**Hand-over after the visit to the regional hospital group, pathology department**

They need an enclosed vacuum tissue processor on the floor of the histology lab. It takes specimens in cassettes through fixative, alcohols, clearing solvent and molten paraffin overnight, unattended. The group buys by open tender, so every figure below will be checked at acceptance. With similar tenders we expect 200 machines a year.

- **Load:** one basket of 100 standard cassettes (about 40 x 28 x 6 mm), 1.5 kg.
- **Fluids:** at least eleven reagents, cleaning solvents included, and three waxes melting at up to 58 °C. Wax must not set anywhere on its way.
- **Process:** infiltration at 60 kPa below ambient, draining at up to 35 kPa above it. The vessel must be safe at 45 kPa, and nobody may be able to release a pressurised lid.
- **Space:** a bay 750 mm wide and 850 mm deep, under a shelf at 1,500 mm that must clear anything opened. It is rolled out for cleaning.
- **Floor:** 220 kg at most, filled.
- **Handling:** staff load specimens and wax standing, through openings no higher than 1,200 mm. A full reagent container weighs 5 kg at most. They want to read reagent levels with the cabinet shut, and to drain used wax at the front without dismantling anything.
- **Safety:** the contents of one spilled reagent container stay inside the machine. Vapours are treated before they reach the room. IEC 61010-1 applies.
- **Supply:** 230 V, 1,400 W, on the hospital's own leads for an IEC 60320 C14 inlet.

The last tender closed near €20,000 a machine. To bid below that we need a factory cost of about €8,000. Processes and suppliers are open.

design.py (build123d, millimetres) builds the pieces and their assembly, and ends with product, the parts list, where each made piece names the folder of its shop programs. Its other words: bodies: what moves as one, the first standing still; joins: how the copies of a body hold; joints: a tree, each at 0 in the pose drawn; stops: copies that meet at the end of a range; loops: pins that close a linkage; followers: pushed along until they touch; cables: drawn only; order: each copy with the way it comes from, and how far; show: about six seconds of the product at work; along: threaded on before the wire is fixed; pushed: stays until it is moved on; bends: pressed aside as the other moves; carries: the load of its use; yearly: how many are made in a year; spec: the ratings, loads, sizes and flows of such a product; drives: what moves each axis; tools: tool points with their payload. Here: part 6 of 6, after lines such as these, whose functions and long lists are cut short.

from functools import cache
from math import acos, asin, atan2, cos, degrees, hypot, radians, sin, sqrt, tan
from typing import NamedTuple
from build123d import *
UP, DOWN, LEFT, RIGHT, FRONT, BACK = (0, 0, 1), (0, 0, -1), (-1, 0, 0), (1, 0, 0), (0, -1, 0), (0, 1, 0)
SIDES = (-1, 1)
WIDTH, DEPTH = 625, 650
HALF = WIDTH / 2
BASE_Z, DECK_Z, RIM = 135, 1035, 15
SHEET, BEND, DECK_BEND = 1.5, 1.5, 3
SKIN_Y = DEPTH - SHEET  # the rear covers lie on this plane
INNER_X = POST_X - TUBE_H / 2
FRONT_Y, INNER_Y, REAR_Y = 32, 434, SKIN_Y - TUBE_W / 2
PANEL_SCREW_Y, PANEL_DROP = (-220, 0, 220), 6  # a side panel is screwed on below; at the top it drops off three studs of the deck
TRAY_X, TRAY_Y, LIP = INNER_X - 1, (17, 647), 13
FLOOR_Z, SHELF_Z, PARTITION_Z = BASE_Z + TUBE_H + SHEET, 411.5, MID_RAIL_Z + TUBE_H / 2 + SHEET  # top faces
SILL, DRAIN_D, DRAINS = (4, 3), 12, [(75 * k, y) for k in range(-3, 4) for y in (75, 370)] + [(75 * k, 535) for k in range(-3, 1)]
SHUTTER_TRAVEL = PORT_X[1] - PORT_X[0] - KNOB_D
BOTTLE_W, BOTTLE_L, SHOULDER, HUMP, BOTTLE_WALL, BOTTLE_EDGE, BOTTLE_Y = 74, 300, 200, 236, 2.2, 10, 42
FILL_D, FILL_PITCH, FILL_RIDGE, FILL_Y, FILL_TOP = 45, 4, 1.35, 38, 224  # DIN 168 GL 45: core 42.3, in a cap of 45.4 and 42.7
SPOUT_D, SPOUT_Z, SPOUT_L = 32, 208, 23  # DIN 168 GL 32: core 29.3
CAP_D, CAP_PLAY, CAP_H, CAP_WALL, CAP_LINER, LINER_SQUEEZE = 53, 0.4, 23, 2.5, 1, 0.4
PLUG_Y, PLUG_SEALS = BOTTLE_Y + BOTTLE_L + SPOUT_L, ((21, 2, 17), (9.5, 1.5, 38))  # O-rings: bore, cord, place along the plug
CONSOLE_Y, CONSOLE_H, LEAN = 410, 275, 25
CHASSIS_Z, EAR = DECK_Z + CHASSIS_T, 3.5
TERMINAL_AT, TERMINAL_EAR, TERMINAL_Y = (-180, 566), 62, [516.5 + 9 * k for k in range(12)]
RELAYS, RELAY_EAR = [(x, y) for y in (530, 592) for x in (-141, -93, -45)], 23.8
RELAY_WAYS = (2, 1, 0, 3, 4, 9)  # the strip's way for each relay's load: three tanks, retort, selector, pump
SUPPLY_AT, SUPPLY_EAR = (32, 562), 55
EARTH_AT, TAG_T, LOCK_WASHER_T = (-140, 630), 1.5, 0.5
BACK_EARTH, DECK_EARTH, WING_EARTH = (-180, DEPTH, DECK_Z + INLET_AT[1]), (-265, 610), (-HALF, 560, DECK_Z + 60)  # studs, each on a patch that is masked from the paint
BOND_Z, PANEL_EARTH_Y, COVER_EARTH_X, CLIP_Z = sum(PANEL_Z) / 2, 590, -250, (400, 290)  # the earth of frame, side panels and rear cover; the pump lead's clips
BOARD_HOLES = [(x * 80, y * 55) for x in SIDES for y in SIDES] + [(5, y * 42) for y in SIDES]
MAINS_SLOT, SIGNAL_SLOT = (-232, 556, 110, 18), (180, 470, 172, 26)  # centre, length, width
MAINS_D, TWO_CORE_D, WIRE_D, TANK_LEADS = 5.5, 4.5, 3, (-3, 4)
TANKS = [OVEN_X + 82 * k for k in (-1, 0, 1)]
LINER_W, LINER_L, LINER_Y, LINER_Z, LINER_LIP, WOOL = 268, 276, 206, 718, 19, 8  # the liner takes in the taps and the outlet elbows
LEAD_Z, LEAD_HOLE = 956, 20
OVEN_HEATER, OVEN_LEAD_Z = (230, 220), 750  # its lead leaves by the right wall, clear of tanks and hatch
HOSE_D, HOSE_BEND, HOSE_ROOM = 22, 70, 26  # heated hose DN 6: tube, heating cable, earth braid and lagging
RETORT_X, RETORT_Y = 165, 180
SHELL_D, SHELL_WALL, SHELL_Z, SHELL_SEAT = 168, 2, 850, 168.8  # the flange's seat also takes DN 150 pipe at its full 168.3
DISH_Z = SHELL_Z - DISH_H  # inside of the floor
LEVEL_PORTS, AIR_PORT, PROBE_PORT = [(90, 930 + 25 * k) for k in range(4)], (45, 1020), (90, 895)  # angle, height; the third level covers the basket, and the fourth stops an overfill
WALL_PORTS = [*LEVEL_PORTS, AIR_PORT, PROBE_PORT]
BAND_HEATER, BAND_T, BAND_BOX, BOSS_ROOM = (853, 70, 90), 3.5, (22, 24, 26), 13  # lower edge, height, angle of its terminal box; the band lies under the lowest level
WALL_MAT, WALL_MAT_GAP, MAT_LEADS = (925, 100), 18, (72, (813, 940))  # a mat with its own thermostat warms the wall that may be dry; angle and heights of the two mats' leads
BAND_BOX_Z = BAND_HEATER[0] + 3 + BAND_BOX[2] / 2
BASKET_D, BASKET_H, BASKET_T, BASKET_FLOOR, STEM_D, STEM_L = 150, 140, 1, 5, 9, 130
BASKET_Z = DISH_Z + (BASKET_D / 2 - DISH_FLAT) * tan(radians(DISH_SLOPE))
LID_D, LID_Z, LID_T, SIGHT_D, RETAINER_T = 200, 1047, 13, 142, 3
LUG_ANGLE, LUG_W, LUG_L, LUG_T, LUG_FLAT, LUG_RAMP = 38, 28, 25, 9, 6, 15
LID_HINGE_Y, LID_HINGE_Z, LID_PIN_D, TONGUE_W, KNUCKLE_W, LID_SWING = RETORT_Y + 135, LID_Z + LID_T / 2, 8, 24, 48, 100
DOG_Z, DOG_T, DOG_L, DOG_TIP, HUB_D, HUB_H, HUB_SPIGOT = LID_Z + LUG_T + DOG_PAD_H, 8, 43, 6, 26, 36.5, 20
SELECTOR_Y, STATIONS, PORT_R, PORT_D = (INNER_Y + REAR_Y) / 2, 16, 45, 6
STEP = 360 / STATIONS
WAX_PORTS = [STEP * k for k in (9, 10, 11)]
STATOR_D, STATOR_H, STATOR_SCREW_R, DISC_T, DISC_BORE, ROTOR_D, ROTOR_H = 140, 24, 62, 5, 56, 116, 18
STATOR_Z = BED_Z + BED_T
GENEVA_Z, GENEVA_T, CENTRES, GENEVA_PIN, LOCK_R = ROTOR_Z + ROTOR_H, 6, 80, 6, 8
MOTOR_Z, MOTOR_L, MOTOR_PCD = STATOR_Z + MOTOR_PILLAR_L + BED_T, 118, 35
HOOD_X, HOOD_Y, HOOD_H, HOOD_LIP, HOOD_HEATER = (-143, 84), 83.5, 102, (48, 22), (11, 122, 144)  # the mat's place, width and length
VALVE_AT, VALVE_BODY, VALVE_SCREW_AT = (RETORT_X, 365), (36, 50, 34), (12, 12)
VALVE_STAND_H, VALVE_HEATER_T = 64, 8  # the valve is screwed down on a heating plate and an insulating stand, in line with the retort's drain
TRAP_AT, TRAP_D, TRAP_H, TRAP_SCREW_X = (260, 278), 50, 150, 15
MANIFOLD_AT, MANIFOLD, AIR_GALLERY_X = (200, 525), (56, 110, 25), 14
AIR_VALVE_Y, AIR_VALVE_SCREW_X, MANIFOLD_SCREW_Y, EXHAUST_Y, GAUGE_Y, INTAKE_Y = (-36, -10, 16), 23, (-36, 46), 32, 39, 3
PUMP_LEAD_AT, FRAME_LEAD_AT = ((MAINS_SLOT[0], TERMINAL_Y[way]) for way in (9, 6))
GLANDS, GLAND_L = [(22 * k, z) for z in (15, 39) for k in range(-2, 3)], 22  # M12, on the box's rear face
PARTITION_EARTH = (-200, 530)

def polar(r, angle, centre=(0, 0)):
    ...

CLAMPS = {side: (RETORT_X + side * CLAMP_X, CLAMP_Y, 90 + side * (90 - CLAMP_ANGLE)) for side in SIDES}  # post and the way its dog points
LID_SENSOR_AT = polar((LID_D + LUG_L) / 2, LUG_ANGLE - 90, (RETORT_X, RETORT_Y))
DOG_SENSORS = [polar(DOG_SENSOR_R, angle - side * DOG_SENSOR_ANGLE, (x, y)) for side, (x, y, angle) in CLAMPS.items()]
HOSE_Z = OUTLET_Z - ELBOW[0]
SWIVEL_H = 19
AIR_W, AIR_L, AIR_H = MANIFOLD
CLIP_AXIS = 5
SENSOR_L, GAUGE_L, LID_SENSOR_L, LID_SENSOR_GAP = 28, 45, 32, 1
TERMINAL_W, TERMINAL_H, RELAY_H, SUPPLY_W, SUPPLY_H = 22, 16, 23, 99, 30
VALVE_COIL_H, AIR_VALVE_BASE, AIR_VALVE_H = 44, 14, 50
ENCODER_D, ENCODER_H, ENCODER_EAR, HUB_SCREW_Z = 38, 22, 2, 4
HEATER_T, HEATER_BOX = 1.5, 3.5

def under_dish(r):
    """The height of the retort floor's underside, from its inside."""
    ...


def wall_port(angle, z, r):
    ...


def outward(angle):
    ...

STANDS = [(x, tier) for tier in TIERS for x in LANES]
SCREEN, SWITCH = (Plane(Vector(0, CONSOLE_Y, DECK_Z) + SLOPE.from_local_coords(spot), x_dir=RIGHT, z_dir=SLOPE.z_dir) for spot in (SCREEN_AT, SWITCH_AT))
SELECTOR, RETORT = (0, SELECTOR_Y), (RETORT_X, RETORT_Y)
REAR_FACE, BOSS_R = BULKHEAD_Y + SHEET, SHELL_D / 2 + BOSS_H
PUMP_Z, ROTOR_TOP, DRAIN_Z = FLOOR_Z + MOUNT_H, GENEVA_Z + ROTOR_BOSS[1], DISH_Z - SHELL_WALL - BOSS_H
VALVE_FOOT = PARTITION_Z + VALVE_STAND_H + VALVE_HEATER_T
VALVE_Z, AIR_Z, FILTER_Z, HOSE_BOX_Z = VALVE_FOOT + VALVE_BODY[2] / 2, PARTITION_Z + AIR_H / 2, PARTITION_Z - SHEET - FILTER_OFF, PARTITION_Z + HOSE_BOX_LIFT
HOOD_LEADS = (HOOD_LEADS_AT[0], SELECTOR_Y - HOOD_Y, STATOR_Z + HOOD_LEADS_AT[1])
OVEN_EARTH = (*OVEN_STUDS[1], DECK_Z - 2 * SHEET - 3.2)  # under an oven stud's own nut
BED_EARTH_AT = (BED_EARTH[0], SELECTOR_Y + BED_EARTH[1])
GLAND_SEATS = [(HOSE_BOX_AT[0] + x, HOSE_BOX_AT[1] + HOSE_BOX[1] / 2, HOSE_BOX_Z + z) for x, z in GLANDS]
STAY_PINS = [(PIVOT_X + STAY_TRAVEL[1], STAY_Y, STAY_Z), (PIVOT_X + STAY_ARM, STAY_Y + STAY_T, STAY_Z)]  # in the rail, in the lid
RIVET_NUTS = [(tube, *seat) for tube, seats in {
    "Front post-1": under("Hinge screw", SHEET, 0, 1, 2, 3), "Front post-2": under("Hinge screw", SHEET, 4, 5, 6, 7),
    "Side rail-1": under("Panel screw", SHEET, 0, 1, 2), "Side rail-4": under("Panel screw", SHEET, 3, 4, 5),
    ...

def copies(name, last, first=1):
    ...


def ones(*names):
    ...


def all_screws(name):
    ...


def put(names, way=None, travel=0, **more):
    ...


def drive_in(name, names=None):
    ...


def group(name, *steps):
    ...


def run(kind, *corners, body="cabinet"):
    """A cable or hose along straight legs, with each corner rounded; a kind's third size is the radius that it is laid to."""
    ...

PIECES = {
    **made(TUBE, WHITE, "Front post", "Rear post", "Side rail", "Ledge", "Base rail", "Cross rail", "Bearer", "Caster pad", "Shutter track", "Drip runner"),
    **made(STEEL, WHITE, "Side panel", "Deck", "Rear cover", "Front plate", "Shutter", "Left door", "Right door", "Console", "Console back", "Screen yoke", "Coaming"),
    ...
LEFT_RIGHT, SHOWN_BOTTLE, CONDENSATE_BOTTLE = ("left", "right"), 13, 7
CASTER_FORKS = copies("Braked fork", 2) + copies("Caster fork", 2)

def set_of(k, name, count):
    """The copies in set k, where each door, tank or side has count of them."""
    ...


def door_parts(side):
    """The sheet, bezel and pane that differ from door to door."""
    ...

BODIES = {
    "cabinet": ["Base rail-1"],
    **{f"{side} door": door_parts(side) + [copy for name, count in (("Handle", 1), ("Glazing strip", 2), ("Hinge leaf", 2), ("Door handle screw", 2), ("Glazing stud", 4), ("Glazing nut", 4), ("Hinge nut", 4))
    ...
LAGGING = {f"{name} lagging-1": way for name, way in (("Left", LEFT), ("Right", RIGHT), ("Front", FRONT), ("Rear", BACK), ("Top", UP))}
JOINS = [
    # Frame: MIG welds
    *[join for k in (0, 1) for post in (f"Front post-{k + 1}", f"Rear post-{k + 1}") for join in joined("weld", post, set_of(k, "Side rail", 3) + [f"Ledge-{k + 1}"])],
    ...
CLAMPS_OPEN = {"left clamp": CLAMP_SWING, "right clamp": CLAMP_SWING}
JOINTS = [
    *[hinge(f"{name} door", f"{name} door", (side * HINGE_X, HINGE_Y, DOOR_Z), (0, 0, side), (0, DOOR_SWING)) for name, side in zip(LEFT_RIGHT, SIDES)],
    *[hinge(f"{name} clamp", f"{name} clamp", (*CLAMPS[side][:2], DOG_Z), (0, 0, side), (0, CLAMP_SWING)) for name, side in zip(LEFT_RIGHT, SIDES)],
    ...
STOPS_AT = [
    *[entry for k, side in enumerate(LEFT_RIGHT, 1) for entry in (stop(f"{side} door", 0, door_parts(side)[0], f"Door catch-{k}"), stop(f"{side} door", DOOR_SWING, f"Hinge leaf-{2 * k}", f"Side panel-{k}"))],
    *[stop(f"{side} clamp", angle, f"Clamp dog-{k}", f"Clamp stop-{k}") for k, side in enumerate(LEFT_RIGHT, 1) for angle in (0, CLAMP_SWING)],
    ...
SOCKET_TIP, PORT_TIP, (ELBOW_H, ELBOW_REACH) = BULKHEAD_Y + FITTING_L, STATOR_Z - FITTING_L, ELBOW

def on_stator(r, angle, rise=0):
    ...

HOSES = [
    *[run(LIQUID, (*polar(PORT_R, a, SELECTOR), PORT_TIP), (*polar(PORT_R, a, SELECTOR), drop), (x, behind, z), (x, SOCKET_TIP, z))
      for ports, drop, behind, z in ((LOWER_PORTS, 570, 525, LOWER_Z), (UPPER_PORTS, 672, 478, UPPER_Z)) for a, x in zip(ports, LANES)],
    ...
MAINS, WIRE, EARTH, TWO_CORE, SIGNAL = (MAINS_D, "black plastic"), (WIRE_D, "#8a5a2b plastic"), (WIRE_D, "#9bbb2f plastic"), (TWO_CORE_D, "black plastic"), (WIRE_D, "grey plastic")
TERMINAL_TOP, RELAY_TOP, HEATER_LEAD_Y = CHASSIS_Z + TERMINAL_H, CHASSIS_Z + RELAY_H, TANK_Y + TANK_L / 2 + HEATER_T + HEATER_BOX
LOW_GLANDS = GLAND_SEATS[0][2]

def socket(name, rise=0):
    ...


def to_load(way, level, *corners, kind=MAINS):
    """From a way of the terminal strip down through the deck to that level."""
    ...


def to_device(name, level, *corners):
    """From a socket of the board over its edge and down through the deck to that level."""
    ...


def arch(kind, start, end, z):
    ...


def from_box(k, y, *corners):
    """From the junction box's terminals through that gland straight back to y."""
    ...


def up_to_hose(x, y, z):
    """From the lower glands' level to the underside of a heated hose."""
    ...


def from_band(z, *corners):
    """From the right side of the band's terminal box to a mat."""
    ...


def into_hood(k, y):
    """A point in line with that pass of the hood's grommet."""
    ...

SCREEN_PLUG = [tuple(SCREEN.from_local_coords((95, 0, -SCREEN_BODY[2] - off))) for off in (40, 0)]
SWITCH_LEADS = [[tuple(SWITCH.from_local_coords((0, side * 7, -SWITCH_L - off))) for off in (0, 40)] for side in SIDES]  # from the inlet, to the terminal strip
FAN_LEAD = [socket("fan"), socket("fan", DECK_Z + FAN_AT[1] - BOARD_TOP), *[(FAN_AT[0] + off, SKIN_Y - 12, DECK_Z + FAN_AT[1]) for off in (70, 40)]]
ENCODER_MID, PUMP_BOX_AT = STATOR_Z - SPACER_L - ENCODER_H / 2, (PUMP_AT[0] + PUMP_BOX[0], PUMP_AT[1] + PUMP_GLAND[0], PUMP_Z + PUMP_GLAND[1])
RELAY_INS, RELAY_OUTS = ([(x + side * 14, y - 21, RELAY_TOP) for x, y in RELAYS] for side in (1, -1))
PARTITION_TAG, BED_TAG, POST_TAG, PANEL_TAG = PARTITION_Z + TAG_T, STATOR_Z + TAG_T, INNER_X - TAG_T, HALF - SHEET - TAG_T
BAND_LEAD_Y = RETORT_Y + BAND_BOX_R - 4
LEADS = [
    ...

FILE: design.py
    run((6, "black plastic"), *SWITCH_LEADS[1], (TERMINAL_AT[0] - 5.5, TERMINAL_Y[10], 1165), (TERMINAL_AT[0] - 5.5, TERMINAL_Y[10], TERMINAL_TOP)),
    arch(MAINS, (TERMINAL_AT[0] + 5.5, TERMINAL_Y[6], TERMINAL_TOP), (SUPPLY_AT[0] - 30, SUPPLY_AT[1] + 40, CHASSIS_Z + SUPPLY_H), 1110),
    *[arch(WIRE, (TERMINAL_AT[0] + 5.5, TERMINAL_Y[way], TERMINAL_TOP), end, 1082 + 4 * k) for k, (way, end) in enumerate(zip(RELAY_WAYS, RELAY_OUTS))],
    *[arch(WIRE, start, end, 1076) for start, end in zip([(TERMINAL_AT[0] + 5.5, TERMINAL_Y[10], TERMINAL_TOP), *RELAY_INS[3:], *RELAY_INS[2:0:-1]], RELAY_INS[3:] + RELAY_INS[2::-1])],
    *[arch(EARTH, (TERMINAL_AT[0] + side * 5.5, TERMINAL_Y[11], TERMINAL_TOP), end, 1075) for side, end in ((1, (EARTH_AT[0] + 5, EARTH_AT[1], CHASSIS_Z + TAG_T)), (-1, (DECK_EARTH[0] + 5, DECK_EARTH[1], DECK_Z + TAG_T)))],
    run(EARTH, (DECK_EARTH[0], DECK_EARTH[1] - 5, DECK_Z + TAG_T), (DECK_EARTH[0], DECK_EARTH[1] - 5, 1070), (DECK_EARTH[0], WING_EARTH[1], WING_EARTH[2] - 5), (SHEET + TAG_T - HALF, WING_EARTH[1], WING_EARTH[2] - 5)),
    to_load(8, 990, (OVEN_EARTH[0], 420, 985), (OVEN_EARTH[0], OVEN_EARTH[1] + 5, 985), (OVEN_EARTH[0], OVEN_EARTH[1] + 5, OVEN_EARTH[2] - TAG_T), kind=EARTH),
    to_load(7, 765, *[(PARTITION_EARTH[0] - 5, PARTITION_EARTH[1], z) for z in (765, PARTITION_TAG)], kind=EARTH),
    run(EARTH, *[(PARTITION_EARTH[0], PARTITION_EARTH[1] + 5, z) for z in (PARTITION_TAG, 800)], (PARTITION_EARTH[0], BED_EARTH_AT[1], 800), *[(BED_EARTH_AT[0] - 5, BED_EARTH_AT[1], z) for z in (800, BED_TAG)]),
    run(EARTH, *[(TERMINAL_AT[0] + 5.5, TERMINAL_Y[8], z) for z in (TERMINAL_TOP, 1095)], *[(*FRAME_LEAD_AT, z) for z in (1095, 660)], (-265, REAR_Y, 620), *[(x, REAR_Y, BOND_Z + 5) for x in (-265, -POST_TAG)]),
    *[run(EARTH, *[(side * x, REAR_Y - 5, BOND_Z) for x in (POST_TAG, 272)], (side * 272, REAR_Y - 20, BOND_Z - 70), *[(side * x, PANEL_EARTH_Y, z) for x, z in ((280, BOND_Z - 70), (280, BOND_Z - 5), (PANEL_TAG, BOND_Z - 5))])
      for side in SIDES],  # slack, so a panel comes away before its strap is undone
    run(EARTH, *[(x, REAR_Y, BOND_Z - 5) for x in (-POST_TAG, -264)], (-264, REAR_Y, BOND_Z - 70), *[(COVER_EARTH_X, y, z) for y, z in ((612, BOND_Z - 70), (612, BOND_Z - 5), (SKIN_Y - TAG_T, BOND_Z - 5))]),
    run(EARTH, (EARTH_AT[0], EARTH_AT[1] - 5, CHASSIS_Z + TAG_T), (EARTH_AT[0], EARTH_AT[1] - 5, 1085), (BACK_EARTH[0], SKIN_Y - 25, BACK_EARTH[2] - 5), (BACK_EARTH[0], SKIN_Y - TAG_T, BACK_EARTH[2] - 5)),
    *[to_load(k, LEAD_Z, (x + TANK_LEADS[0], 420, LEAD_Z), (x + TANK_LEADS[0], HEATER_LEAD_Y, LEAD_Z)) for k, x in zip(RELAY_WAYS, TANKS)],
    to_load(3, 925, (-180, 420, 925), (25, 400, 925), *[(RETORT_X - BAND_BOX[1] / 2 - off, BAND_LEAD_Y, BAND_BOX_Z) for off in (60, 0)]),
    from_band(BAND_BOX_Z - 7, *[wall_port(MAT_LEADS[0], MAT_LEADS[1][0], r) for r in (130, 60)], wall_port(MAT_LEADS[0], DISH_Z + under_dish(60) - HEATER_T, 60)),
    from_band(BAND_BOX_Z + 7, *[wall_port(MAT_LEADS[0], MAT_LEADS[1][1], r) for r in (130, SHELL_D / 2 + HEATER_T)]),
    to_load(4, 905, (-200, 410, 905), (into_hood(0, 408)[0], 408, 895), into_hood(0, 408), into_hood(0, 468), on_stator(STATOR_D / 2 + 2, 309, 4)),
    from_box(6, 392, (GLAND_SEATS[6][0], 392, 880), (-200, 398, 885), *[(MAINS_SLOT[0], TERMINAL_Y[5], z) for z in (885, TERMINAL_TOP + 25)], *[(TERMINAL_AT[0] - 5.5, TERMINAL_Y[5], z) for z in (TERMINAL_TOP + 25, TERMINAL_TOP)]),
    from_box(5, 388, (GLAND_SEATS[5][0], 388, 815), *[(20, LINER_Y, z) for z in (815, OVEN_LEAD_Z)], *[(-70, LINER_Y, z) for z in (OVEN_LEAD_Z, LINER_Z + SHEET + WOOL + HEATER_T)]),
    from_box(8, 388, into_hood(1, 418), into_hood(1, 480), (*into_hood(1, 480)[:2], STATOR_Z + HOOD_H - SHEET - HEATER_T)),
    from_box(9, 392, (VALVE_AT[0] - VALVE_BODY[0] / 2, VALVE_AT[1] + 20, VALVE_FOOT - VALVE_HEATER_T / 2)),
    from_box(7, 388, (GLAND_SEATS[7][0], 388, 838), (120, 325, 838), (235, 325, 838), (225, TRAP_AT[1] + 25, 888), (*polar(HOSE_D / 2, 145, TRAP_AT), 888)),
    from_box(0, 390, *up_to_hose(*on_stator(155, WAX_PORTS[2]))), from_box(1, 400, *up_to_hose(*on_stator(185, WAX_PORTS[1]))),
    from_box(2, 410, (-170, 410, LOW_GLANDS), *up_to_hose(TANKS[0], 372, HOSE_Z)),
    from_box(3, 413, *up_to_hose(VALVE_AT[0], 413, VALVE_Z)), from_box(4, 390, (136, 390, LOW_GLANDS), (136, 330, LOW_GLANDS), *up_to_hose(RETORT_X, 295, VALVE_Z)),
    to_load(9, 480, *[(CLIP_AXIS - INNER_X, REAR_Y, z) for z in (CLIP_Z[0] + 35, 230)], (PUMP_BOX_AT[0], 610, 230), (PUMP_BOX_AT[0], 610, PUMP_BOX_AT[2]), PUMP_BOX_AT),  # it comes up from below, so drips fall off first
    arch(TWO_CORE, (SUPPLY_AT[0] + 30, SUPPLY_AT[1] + 40, CHASSIS_Z + SUPPLY_H), socket("supply"), 1092),
    *[arch(SIGNAL, socket(f"relay {k}"), (x, y + 21, RELAY_TOP), 1112 + 4 * k) for k, (x, y) in enumerate(RELAYS, 1)],
    run((5, "grey plastic"), socket("screen"), socket("screen", 100), *SCREEN_PLUG),
    *[run((1.5, colour), *[Vector(point) + Vector(0, side * 1.25, 0) for point in FAN_LEAD]) for side, colour in zip(SIDES, ("red plastic", "black plastic"))],
    *[to_device(f"wax {k}", 975 - 6 * k, (x + 45, 400 + 8 * (3 - k), LEAD_Z + 8), (x + TANK_LEADS[1], 385, LEAD_Z), (x + TANK_LEADS[1], HEATER_LEAD_Y, LEAD_Z)) for k, x in enumerate(TANKS, 1)],
    to_device("retort probe", PROBE_PORT[1], wall_port(*PROBE_PORT, 180), wall_port(*PROBE_PORT, BOSS_R + SENSOR_L)),
    *[to_device(f"level {k}", z, wall_port(a, z, 180), wall_port(a, z, BOSS_R + SENSOR_L)) for k, (a, z) in enumerate(LEVEL_PORTS[:3], 1)],
    to_device("level 4", 992, wall_port(LEVEL_PORTS[3][0], 992, 175), *[wall_port(*LEVEL_PORTS[3], r) for r in (145, BOSS_R + SENSOR_L)]),  # under the deck's bearer
    to_device("encoder", 880, (*polar(135, STEP / 2, SELECTOR), 880), (*polar(135, STEP / 2, SELECTOR), ENCODER_MID), (*polar(ENCODER_D / 2, STEP / 2, SELECTOR), ENCODER_MID)),
    to_device("valve probe", 868, (HOOD_LEADS[0] + 50, 425, 868), (HOOD_LEADS[0], 425, 868), into_hood(2, 425), into_hood(2, 478), on_stator(STATOR_D / 2 + 2, 316, 6)),
    to_device("pressure", 830, (MANIFOLD_AT[0] + AIR_GALLERY_X, MANIFOLD_AT[1] + GAUGE_Y, 830), (MANIFOLD_AT[0] + AIR_GALLERY_X, MANIFOLD_AT[1] + GAUGE_Y, PARTITION_Z + AIR_H + GAUGE_L)),
    to_device("trap", 900, (TRAP_AT[0], TRAP_AT[1] + 16, 900), (TRAP_AT[0], TRAP_AT[1] + 16, PARTITION_Z + TRAP_H + 6)),
    to_device("lid", 975, (280, 470, 975), (280, 140, 975), (*LID_SENSOR_AT, 975), (*LID_SENSOR_AT, LID_Z - LID_SENSOR_GAP - LID_SENSOR_L)),
    *[to_device(f"{side} clamp", level, *[(x, y, level) for x, y in (*way, spot)], (*spot, DOG_Z - LID_SENSOR_GAP - LID_SENSOR_L))
      for side, spot, level, way in zip(LEFT_RIGHT, DOG_SENSORS, (990, 986), (((45, 330), (45, 130)), ((130, 400), (285, 345), (285, 130))))],
    to_device("motor", 1008, (-CENTRES, SELECTOR_Y, 1008), (-CENTRES, SELECTOR_Y, MOTOR_Z + MOTOR_L)),
    to_device("main valve", 885, (*VALVE_AT, 885), (*VALVE_AT, VALVE_FOOT + VALVE_BODY[2] + VALVE_COIL_H)),
    *[to_device(f"air valve {k}", 850, (MANIFOLD_AT[0], MANIFOLD_AT[1] + y, 812), (MANIFOLD_AT[0], MANIFOLD_AT[1] + y, PARTITION_Z + AIR_H + AIR_VALVE_H)) for k, y in enumerate(AIR_VALVE_Y, 1)],
]


def door_steps(k):
    name, (door, bezel, pane) = f"{LEFT_RIGHT[k]} door", door_parts(LEFT_RIGHT[k])
    return [group(name, put(door), put(set_of(k, "Glazing stud", 4), FRONT, 20), put(bezel, FRONT, 20), put(pane, BACK, 30), put(set_of(k, "Glazing strip", 2), BACK, 30),
                  put(set_of(k, "Glazing nut", 4), BACK, 20), put(f"Handle-{k + 1}", FRONT, 20), drive_in("Door handle screw", set_of(k, "Door handle screw", 2)),
                  *[put([f"Hinge leaf-{n}", f"Hinge foot-{n}"], FRONT, 40) for n in (2 * k + 1, 2 * k + 2)], put(set_of(k, "Hinge nut", 4), BACK, 20)),
            put("@" + name, FRONT, 80)]


def earth_steps(k, way, fastener):
    return [put(copy, way, 20) for copy in (f"Earth tag-{k}", f"Earth lock washer-{k}", fastener)]


def bottle_steps(k):
    x, tier = STANDS[k - 1]
    return [group(f"bottle {k}", put(f"Bottle-{k}"), put(f"Plug gasket-{k}", BACK, 30), put(f"Bottle plug-{k}", BACK, 30),  # the plug with its dip tube
                  put(f"Plug nut-{k}", BACK, 60, lead=FILL_PITCH, at=[x, PLUG_Y, tier + SPOUT_Z]), put([f"Vent seal-{k}", f"Liquid seal-{k}", f"Plug cap-{k}"], BACK, 40),
                  put([f"Bottle cap-{k}", f"Cap liner-{k}"], UP, CAP_H, lead=FILL_PITCH, at=[x, BOTTLE_Y + FILL_Y, tier + FILL_TOP])),
            put(f"@bottle {k}", path=[[0, -24, 0], [0, 0, SILL[1] + 0.5], [0, -426, 0]]) if tier == FLOOR_Z else put(f"@bottle {k}", FRONT, 450)]


ORDER = [
    # Frame and casters
    put("Front post-1"), put(copies("Side rail", 3) + ["Ledge-1"], BACK, 60), put("Rear post-1", BACK, 60),
    put(copies("Base rail", 2) + copies("Cross rail", 6) + copies("Bearer", 2), RIGHT, 60),
    put(copies("Side rail", 6, 4), RIGHT, 60), put(["Front post-2", "Rear post-2"], RIGHT, 60), put("Ledge-2", RIGHT, 60), put(copies("Caster pad", 4) + copies("Drip runner", 2), DOWN, 30),
    *[put([f"Rivet nut-{k}" for k, nut in enumerate(RIVET_NUTS, 1) if nut[::2] == face], face[1], 30) for face in dict.fromkeys(nut[::2] for nut in RIVET_NUTS)],
    *[put([f"Caster top-{k}", fork, f"Caster wheel-{k}"], DOWN, 40) for k, fork in enumerate(CASTER_FORKS, 1)],
    # Bottle bay
    group("bay", put("Floor tray-1"), put(copies("Lane guide", 7) + ones("Floor sill", "Pump shield"), UP, 30), put("Bulkhead-1", UP, 30), put(copies("Bulkhead nut", 4), FRONT, 10), put(copies("Socket rail", 2), FRONT, 20), drive_in("Socket rail screw"),
          put(copies("Bottle catch", 14), UP, 15), drive_in("Catch screw"),
          put(copies("Gallery plug", 2), LEFT, 30), put(["Gallery plug-3", "Vent elbow-3"], RIGHT, 45), put(copies("Socket fitting", 14), BACK, 30), put(copies("Vent elbow", 2), BACK, 30)),
    put("@bay", FRONT, 660), drive_in("Tray screw"), drive_in("Bulkhead foot screw"), put("Bulkhead angle-1", BACK, 60), drive_in("Bulkhead head screw"), drive_in("Angle screw"),
    group("shelf", put("Shelf-1"), put(copies("Lane guide", 14, 8), UP, 30), put("Shelf rib-1", DOWN, 20), put("Shelf sill-1", UP, 20), put(copies("Shelf nut", 3), FRONT, 10)), put("@shelf", FRONT, 430), drive_in("Shelf screw"),
    group("pump", put(ones("Pump case", "Pump crank")), put(copies("Pump mount", 4), DOWN, 20), put(copies("Pump nut", 4), UP, 10)), put("@pump", path=[[0, 0, 20], [0, 200, 0]]), put(all_screws("Pump screw"), DOWN, 60),
    # Valves and selector
    group("manifold", put("Air manifold-1"), put(["Vent valve-1"] + copies("Air valve", 2), UP, 20), drive_in("Air valve screw"), put("Pressure sensor-1", UP, 60), put("Manifold elbow-2", BACK, 20), put("Relief valve-1", BACK, 30), put("Manifold elbow-1", RIGHT, 20),
          put(copies("Manifold fitting", 3), DOWN, 20), put("Manifold fitting-4", FRONT, 20)),
    group("main valve", put(ones("Main valve", "Main valve coil")), put("Valve lagging-1", LEFT, 10), put("Valve lagging-2", RIGHT, 10), put("Valve fitting-1", FRONT, 20), put("Valve fitting-2", BACK, 20)),
    group("junction box", put("Hose heating box-1"), put(copies("Cable gland", len(GLANDS)), BACK, 20)),
    group("partition", put("Partition-1"), put(copies("Clip nut", 4) + ones("Tap guard", "Pump grommet", "Earth grommet", "Vent grommet"), UP, 20), put("Earth stud-4", DOWN, 20), *earth_steps(5, UP, "Earth nut-4"),
          put("@manifold", UP, 40), *[put(copy, UP, 20) for copy in ("Valve stand-1", "Valve heater-1", "@main valve")], put(all_screws("Valve stand screw"), DOWN, 85),
          put(["Vapour trap-1"] + copies("Box spacer", 2), UP, 20), put("@junction box", UP, 20), drive_in("Valve screw"), drive_in("Box screw")),
    put("@partition", path=[[0, 0, 25], [0, -660, 0]]), *[drive_in("Partition screw", copy) for copy in all_screws("Partition screw")], put(copies("Pillar", 4), UP, 30),
    put(copies("Filter clip", 4), DOWN, 30), put(all_screws("Clip screw"), DOWN, 75), put(copies("Carbon filter", 2), DOWN, 60),
    group("rotor", put("Selector rotor-1"), put("Rotor plug-1", RIGHT, 20), put(["Port seal-1"] + copies("Disc dowel", 4), DOWN, 20), put("Seal disc-1", DOWN, 20), put("Spindle-1", DOWN, 20), put("Geneva wheel-1", UP, 20), drive_in("Geneva screw"), put(ones("Swivel stem", "Swivel elbow"), UP, 20)),
    group("drive", put("Motor plate-1"), put(ones("Gearmotor", "Motor shaft"), UP, 30), drive_in("Motor screw"), group("crank", put("Geneva crank-1"), put("Geneva pin-1", DOWN, 20)), put("@crank", DOWN, 30), put("Crank screw-1", RIGHT, 20)),
    group("hood", put("Selector hood-1"), put("Hood heater-1", DOWN, 100), put("Hood grommet-1", FRONT, 10)),
    group("selector", put("Selector stator-1"), put("Spindle bush-1", DOWN, 20), put(copies("Bed dowel", 2), DOWN, 20), put("@rotor", UP, 80),
          *[put(copy, DOWN, 50) for copy in copies("Disc spring", 4)], put(ones("Thrust washer", "Thrust race"), DOWN, 50), *[put(copy, DOWN, 40) for copy in copies("Spindle nut", 2)],
          put(copies("Encoder spacer", 2), DOWN, 50), put(ones("Encoder", "Encoder hub"), DOWN, 30), drive_in("Encoder screw"), put("Hub screw-1", RIGHT, 80), put("Selector heater-1", DOWN, 80),
          *[put(f"Wax fitting-{k}", outward(a), 20) for k, a in enumerate(WAX_PORTS, 1)], put(copies("Selector fitting", 13), DOWN, 60), put("Selector bed-1", DOWN, 60), drive_in("Stator screw"),
          put(copies("Motor pillar", 3), UP, 90), put(copies("Pillar nut", 3), DOWN, 20), put("@drive", UP, 50), put(copies("Pillar nut", 6, 4), UP, 20), *earth_steps(10, UP, "Earth screw-2"),
          put("@hood", UP, 200), drive_in("Hood screw"), *[put(copy, way, 110 if way == UP else 20) for copy, way in LAGGING.items()]),
    put("@selector", path=[[0, 0, 20], [0, 250, 0]]), *[drive_in("Bed screw", all_screws("Bed screw")[k::2]) for k in (0, 1)],
    # The deck, built aside with the retort and the oven
    group("retort", put("Retort plate-1"), put("Retort flange-1", UP, 20), put("Retort shell-1", DOWN, 20), put("Retort floor-1", DOWN, 20),
          *[put(f"Weld boss-{k}", outward(a), 20) for k, (a, _) in enumerate(WALL_PORTS, 1)], put("Weld boss-7", DOWN, 20), put(["Hinge block-1"] + copies("Clamp stop", 2), UP, 20)),
    group("oven", put("Oven top-1"), put(copies("Oven stud", 4), UP, 30), put(copies("Pivot lug", 2) + ["Stay rail-1"], UP, 20), put("Vent pipe-1", DOWN, 20),
          *[step for k in (0, 1, 2) for step in (group(f"tank {k + 1}", put(f"Tank floor-{k + 1}"), *[put(copy, UP, 240) for copy in set_of(k, "Tank wall", 2)], put(copies("Weld boss", 9 + 2 * k, 8 + 2 * k), DOWN, 10)),
                                                put(f"@tank {k + 1}", DOWN, 260))], put(copies("Tank heater", 3), DOWN, 200),
          put(copies("Elbow", 5, 3), DOWN, 30), *[put([f"Wax tap-{k}", f"Tap plug-{k}"], DOWN, 30) for k in (1, 2, 3)], put(copies("Tap elbow", 3), LEFT, 15)),  # filled and tried for leaks on the bench
    group("liner", put("Liner floor-1"), *[put(copy, UP, 320) for copy in ones("Liner front", "Liner back")], put(copies("Hatch stud", 4), FRONT, 20), *[put(copy, UP, 320) for copy in ones("Floor insulation", "Oven heater", "Front insulation", "Rear insulation", "Wall insulation", "Right insulation")],
          put(copies("Oven grommet", 3), BACK, 10), put("Heater grommet-1", RIGHT, 10)),

    group("deck", put("Deck-1"), *[put(copy, UP, 20) for copy in copies("Coaming", 2)], put(copies("Deck nut", 4) + copies("Retort nut", 2) + ["Earth stud-2"], DOWN, 20), put(copies("Panel stud", 6) + copies("Liner stud", 4), UP, 25), put(ones("Mains grommet", "Signal grommet"), UP, 10),
          put("@retort", UP, 240), drive_in("Retort rear screw"), put(copies("Post shim", 2), UP, 10), put(copies("Clamp post", 2), UP, 30), put(copies("Post nut", 2), DOWN, 30),
          put(["Lid sensor-1"] + copies("Clamp sensor", 2), DOWN, 40), put(copies("Sensor nut", 3), DOWN, 30), put("Wall heater-1", DOWN, 220), put("Band heater-1", DOWN, 220), put("Floor heater-1", DOWN, 30), put(copies("Level sensor", 4) + ["Retort probe-1"], BACK, 30),
          put("Elbow-1", outward(AIR_PORT[0]), 20), put("Elbow-2", DOWN, 20), put("Retort jacket-1", DOWN, 250), put("Jacket floor-1", DOWN, 20),
          put("@liner", DOWN, 30), put(copies("Liner nut", 4), DOWN, 20),
          put("@oven", UP, 330), put(copies("Oven nut", 4), DOWN, 20), *earth_steps(9, DOWN, "Earth nut-8"), *earth_steps(3, UP, "Earth nut-2")),
    put("@deck", UP, 340), drive_in("Retort front screw"), drive_in("Deck screw"),
    # The wax hoses are coupled and tried through the open hatch
    *[step for k in (1, 2) for step in (group(f"hatch {k}", put(f"Oven hatch-{k}"), put(f"Hatch pad-{k}", FRONT, 10)), put(f"@hatch {k}", BACK, 20))], put(copies("Hatch nut", 4), BACK, 20),
    put(copies("Tap nozzle", 3) + copies("Tap lever", 3), FRONT, 110), put(all_screws("Tap screw"), FRONT, 85), put("Waste tray-1", path=[[0, 0, LIP - 1], [0, -80, 0]]), put("Drip tray-1", FRONT, 660),
    # Bottles, front and doors
    *[step for k in range(1, 15) for step in bottle_steps(k)],
    group("fascia", put("Fascia-1"), put(copies("Fascia block", 4), BACK, 30)),
    group("front", put("Front plate-1"), put(copies("Shutter track", 2), BACK, 50), put("Shutter-1", RIGHT, 600), put("Knob-1", FRONT, 20), drive_in("Shutter screw"), put("@fascia", FRONT, 20), drive_in("Fascia screw")),
    drive_in("Front plate peg"), put("@front", path=[[0, 0, -7], [0, -60, 0]]), drive_in("Front plate screw"), put(copies("Door catch", 2), FRONT, 30), *door_steps(0), *door_steps(1), drive_in("Hinge screw"),
    # Basket, lids and clamps
    group("strainer", put("Strainer cup-1"), put("Strainer-1", UP, 10)), put("@strainer", UP, 230), put("Lid seal-1", UP, 20),
    group("basket", put("Basket disc-1"), put("Basket stem-1", UP, 10), put("Basket wall-1", UP, 150), put("Basket disc-2", UP, 20), put("Basket knob-1", UP, 20)), put("@basket", UP, 240),
    group("retort lid", put("Lid ring-1"), *[put(f"Lid lug-{k}", outward(side * LUG_ANGLE - 90), 10) for k, side in enumerate(SIDES, 1)], put("Lid tongue-1", BACK, 10),
          *[put(copy, UP, 20) for copy in ("Glass gasket-1", "Sight glass-1", "Glass centring ring-1", "Glass gasket-2", "Glass retainer-1")], drive_in("Retainer screw")),
    put("@retort lid", UP, 80), put("Hinge pin-1", RIGHT, 60), put("Hinge clip-1", UP, 20),
    *[step for k, side in enumerate(SIDES, 1) for step in (group(f"clamp {k}", put(f"Clamp hub-{k}"), put(f"Clamp dog-{k}", DOWN, 15), put(f"Clamp lever-{k}", outward(CLAMPS[side][2]), 20), put(f"Clamp bush-{k}", UP, 45), put(f"Dog pad-{k}", DOWN, 15)), put(f"@clamp {k}", UP, 60))],
    put(copies("Clamp washer", 2), UP, 20), put(copies("Dome nut", 2), UP, 20), put("Pivot rod-1", FRONT, 400), put("Stay link-1", UP, 20), put("Stay screw-1", FRONT, 20),
    group("oven lid", put("Oven lid-1"), put("Handle-3", UP, 10), drive_in("Oven handle screw"), *[put(copy, DOWN, 20) for copy in ones("Lid pad", "Lid skin", "Lid gasket")]), put("@oven lid", UP, 40), drive_in("Front pivot screw"), drive_in("Rear pivot screw"), put("Stay screw-2", BACK, 20),
    # Electrics, console and covers
    group("electrics", put("Electrics plate-1"), put(ones("Terminal strip", "Power supply", "Earth tag") + copies("Relay", len(RELAYS)) + copies("Board spacer", len(BOARD_HOLES)), UP, 20), put("Controller board-1", UP, 40),
          drive_in("Electrics screw"), put("Earth lock washer-1", UP, 20), drive_in("Earth screw", "Earth screw-1"), drive_in("Board screw")),
    put("@electrics", UP, 100), drive_in("Electrics plate screw"),
    group("console", put("Console-1"), put(copies("Console nut", 5), FRONT, 10), put("Earth stud-3", LEFT, 20), *earth_steps(4, RIGHT, "Earth nut-3"),
          put("Mains switch-1", SWITCH.z_dir, 50), put(ones("Touch panel", "Touch glass"), SCREEN.z_dir, 50), put("Screen yoke-1", path=[list(-SCREEN.z_dir * 40), [0, 0, -280]]), drive_in("Yoke screw")),
    put("@console", UP, 120), *[put(set_of(k, "Console screw", 2), path=[[0, 0, 35], [-side * 22, 0, 0], [0, 180, 0]]) for k, side in enumerate(SIDES)],
    group("console back", put("Console back-1"), put("Earth stud-1", BACK, 20), *earth_steps(2, FRONT, "Earth nut-1"),
          put(ones("Fan frame", "Fan wheel"), FRONT, 20), put(all_screws("Fan screw"), BACK, 40), put(copies("Fan nut", 4), FRONT, 15), put("Mains inlet-1", BACK, 50), drive_in("Inlet screw"), put(copies("Inlet nut", 2), FRONT, 50)),
    put("@console back", BACK, 60), drive_in("Console back screw"),
    *earth_steps(11, RIGHT, "Left earth screw-1"), *earth_steps(12, LEFT, "Right earth screw-1"), put(copies("Cable clip", 2), RIGHT, 20),
    group("rear cover", put("Rear cover-1"), put("Earth stud-7", BACK, 20), *earth_steps(8, FRONT, "Earth nut-7")), put("@rear cover", BACK, 20), drive_in("Rear cover screw"),
    *[step for k, side in enumerate(SIDES, 1) for step in (group(f"side panel {k}", put(f"Side panel-{k}"), put(f"Earth stud-{k + 4}", (side, 0, 0), 20), *earth_steps(k + 5, (-side, 0, 0), f"Earth nut-{k + 4}")),
                                                           put(f"@side panel {k}", path=[[0, 0, 1 - PANEL_DROP], [side * 40, 0, 0]]))], drive_in("Panel screw"),
]

product = {
    "name": "Vacuum tissue processor",
    "yearly": 200,
    "pieces": PIECES,
    "bodies": BODIES,
    "joins": JOINS,
    "joints": JOINTS,
    "stops": STOPS_AT,
    "loops": [{"between": ["cabinet", "oven stay"], "at": list(STAY_PINS[0]), "axis": list(BACK), "type": "slot", "along": list(RIGHT)}],
    "bends": [[f"Bottle catch-{SHOWN_BOTTLE}", f"Plug nut-{SHOWN_BOTTLE}"], ["Shelf sill-1", f"Bottle-{SHOWN_BOTTLE}"]],
    "followers": [{"joint": "selector", "between": ["Geneva wheel-1", "Geneva pin-1"], "pushed": True}],
    "drives": [
        {"joint": "selector drive", "by": ["Gearmotor-1", "Motor shaft-1"], "rated": 3, "peak": 9, "speed": 120, "brake": False},
        {"joint": "pump", "by": ["Pump case-1", "Pump crank-1"], "rated": 0.25, "peak": 0.5, "speed": 8400, "brake": False},
        {"joint": "fan", "by": ["Fan frame-1", "Fan wheel-1"], "rated": 0.003, "peak": 0.006, "speed": 15000, "brake": False},
    ],
    "tools": [{"on": "Basket disc-1", "at": [RETORT_X, RETORT_Y, BASKET_Z + BASKET_H / 2], "payload_kg": 1.5}],
    "cables": HOSES + LEADS,
    "order": ORDER,
    "carries": [{"on": ["Shelf-1"], "newtons": 300}, {"on": ["Floor tray-1"], "newtons": 300}],
    "show": [
        {"move": {**CLAMPS_OPEN, "oven lid": 90, "left door": 110, "right door": 110}, "seconds": 0.9},
        {"move": {"retort lid": LID_SWING, "shutter": SHUTTER_TRAVEL, "bottle": 240}, "seconds": 0.9},
        {"move": {"basket": 230, "oven lid": 0}, "seconds": 0.8},
        {"move": {"basket": 0, "bottle": 0}, "seconds": 0.8},
        {"move": {"retort lid": 0, "shutter": 0, "left door": 0, "right door": 0}, "seconds": 0.9},
        {"move": {"left clamp": 0, "right clamp": 0}, "seconds": 0.6},
        {"move": {"selector drive": 720, "pump": 2160, "fan": 2880}, "seconds": 2, "steady": True},
    ],
    "spec": {
        "size": [WIDTH, None, DECK_Z + CONSOLE_H], "grams": 125000,
        "volts": 230, "watts": 1400,
        "hot": {"Band heater-1": 90, "Wall heater-1": 65, **dict.fromkeys(copies("Tank heater", 3) + ones("Selector heater", "Valve heater", "Hood heater", "Oven heater", "Floor heater"), 75)},
        "loads": [{"joint": "selector", "newton_metres": 8}, {"in": "Retort shell-1", "bar": 0.45}],  # the relief valve's setting
        "flows": [{"of": "alcohol", "bar": 0.35, "in": [PORT_R, SELECTOR_Y, PORT_TIP + 2], "out": [ELBOW_REACH - 2, SELECTOR_Y, ROTOR_TOP + SWIVEL_H], "open": {"selector": 0}, "shut": {"selector": STEP / 2}, "bore": 5.5}],
    },
}
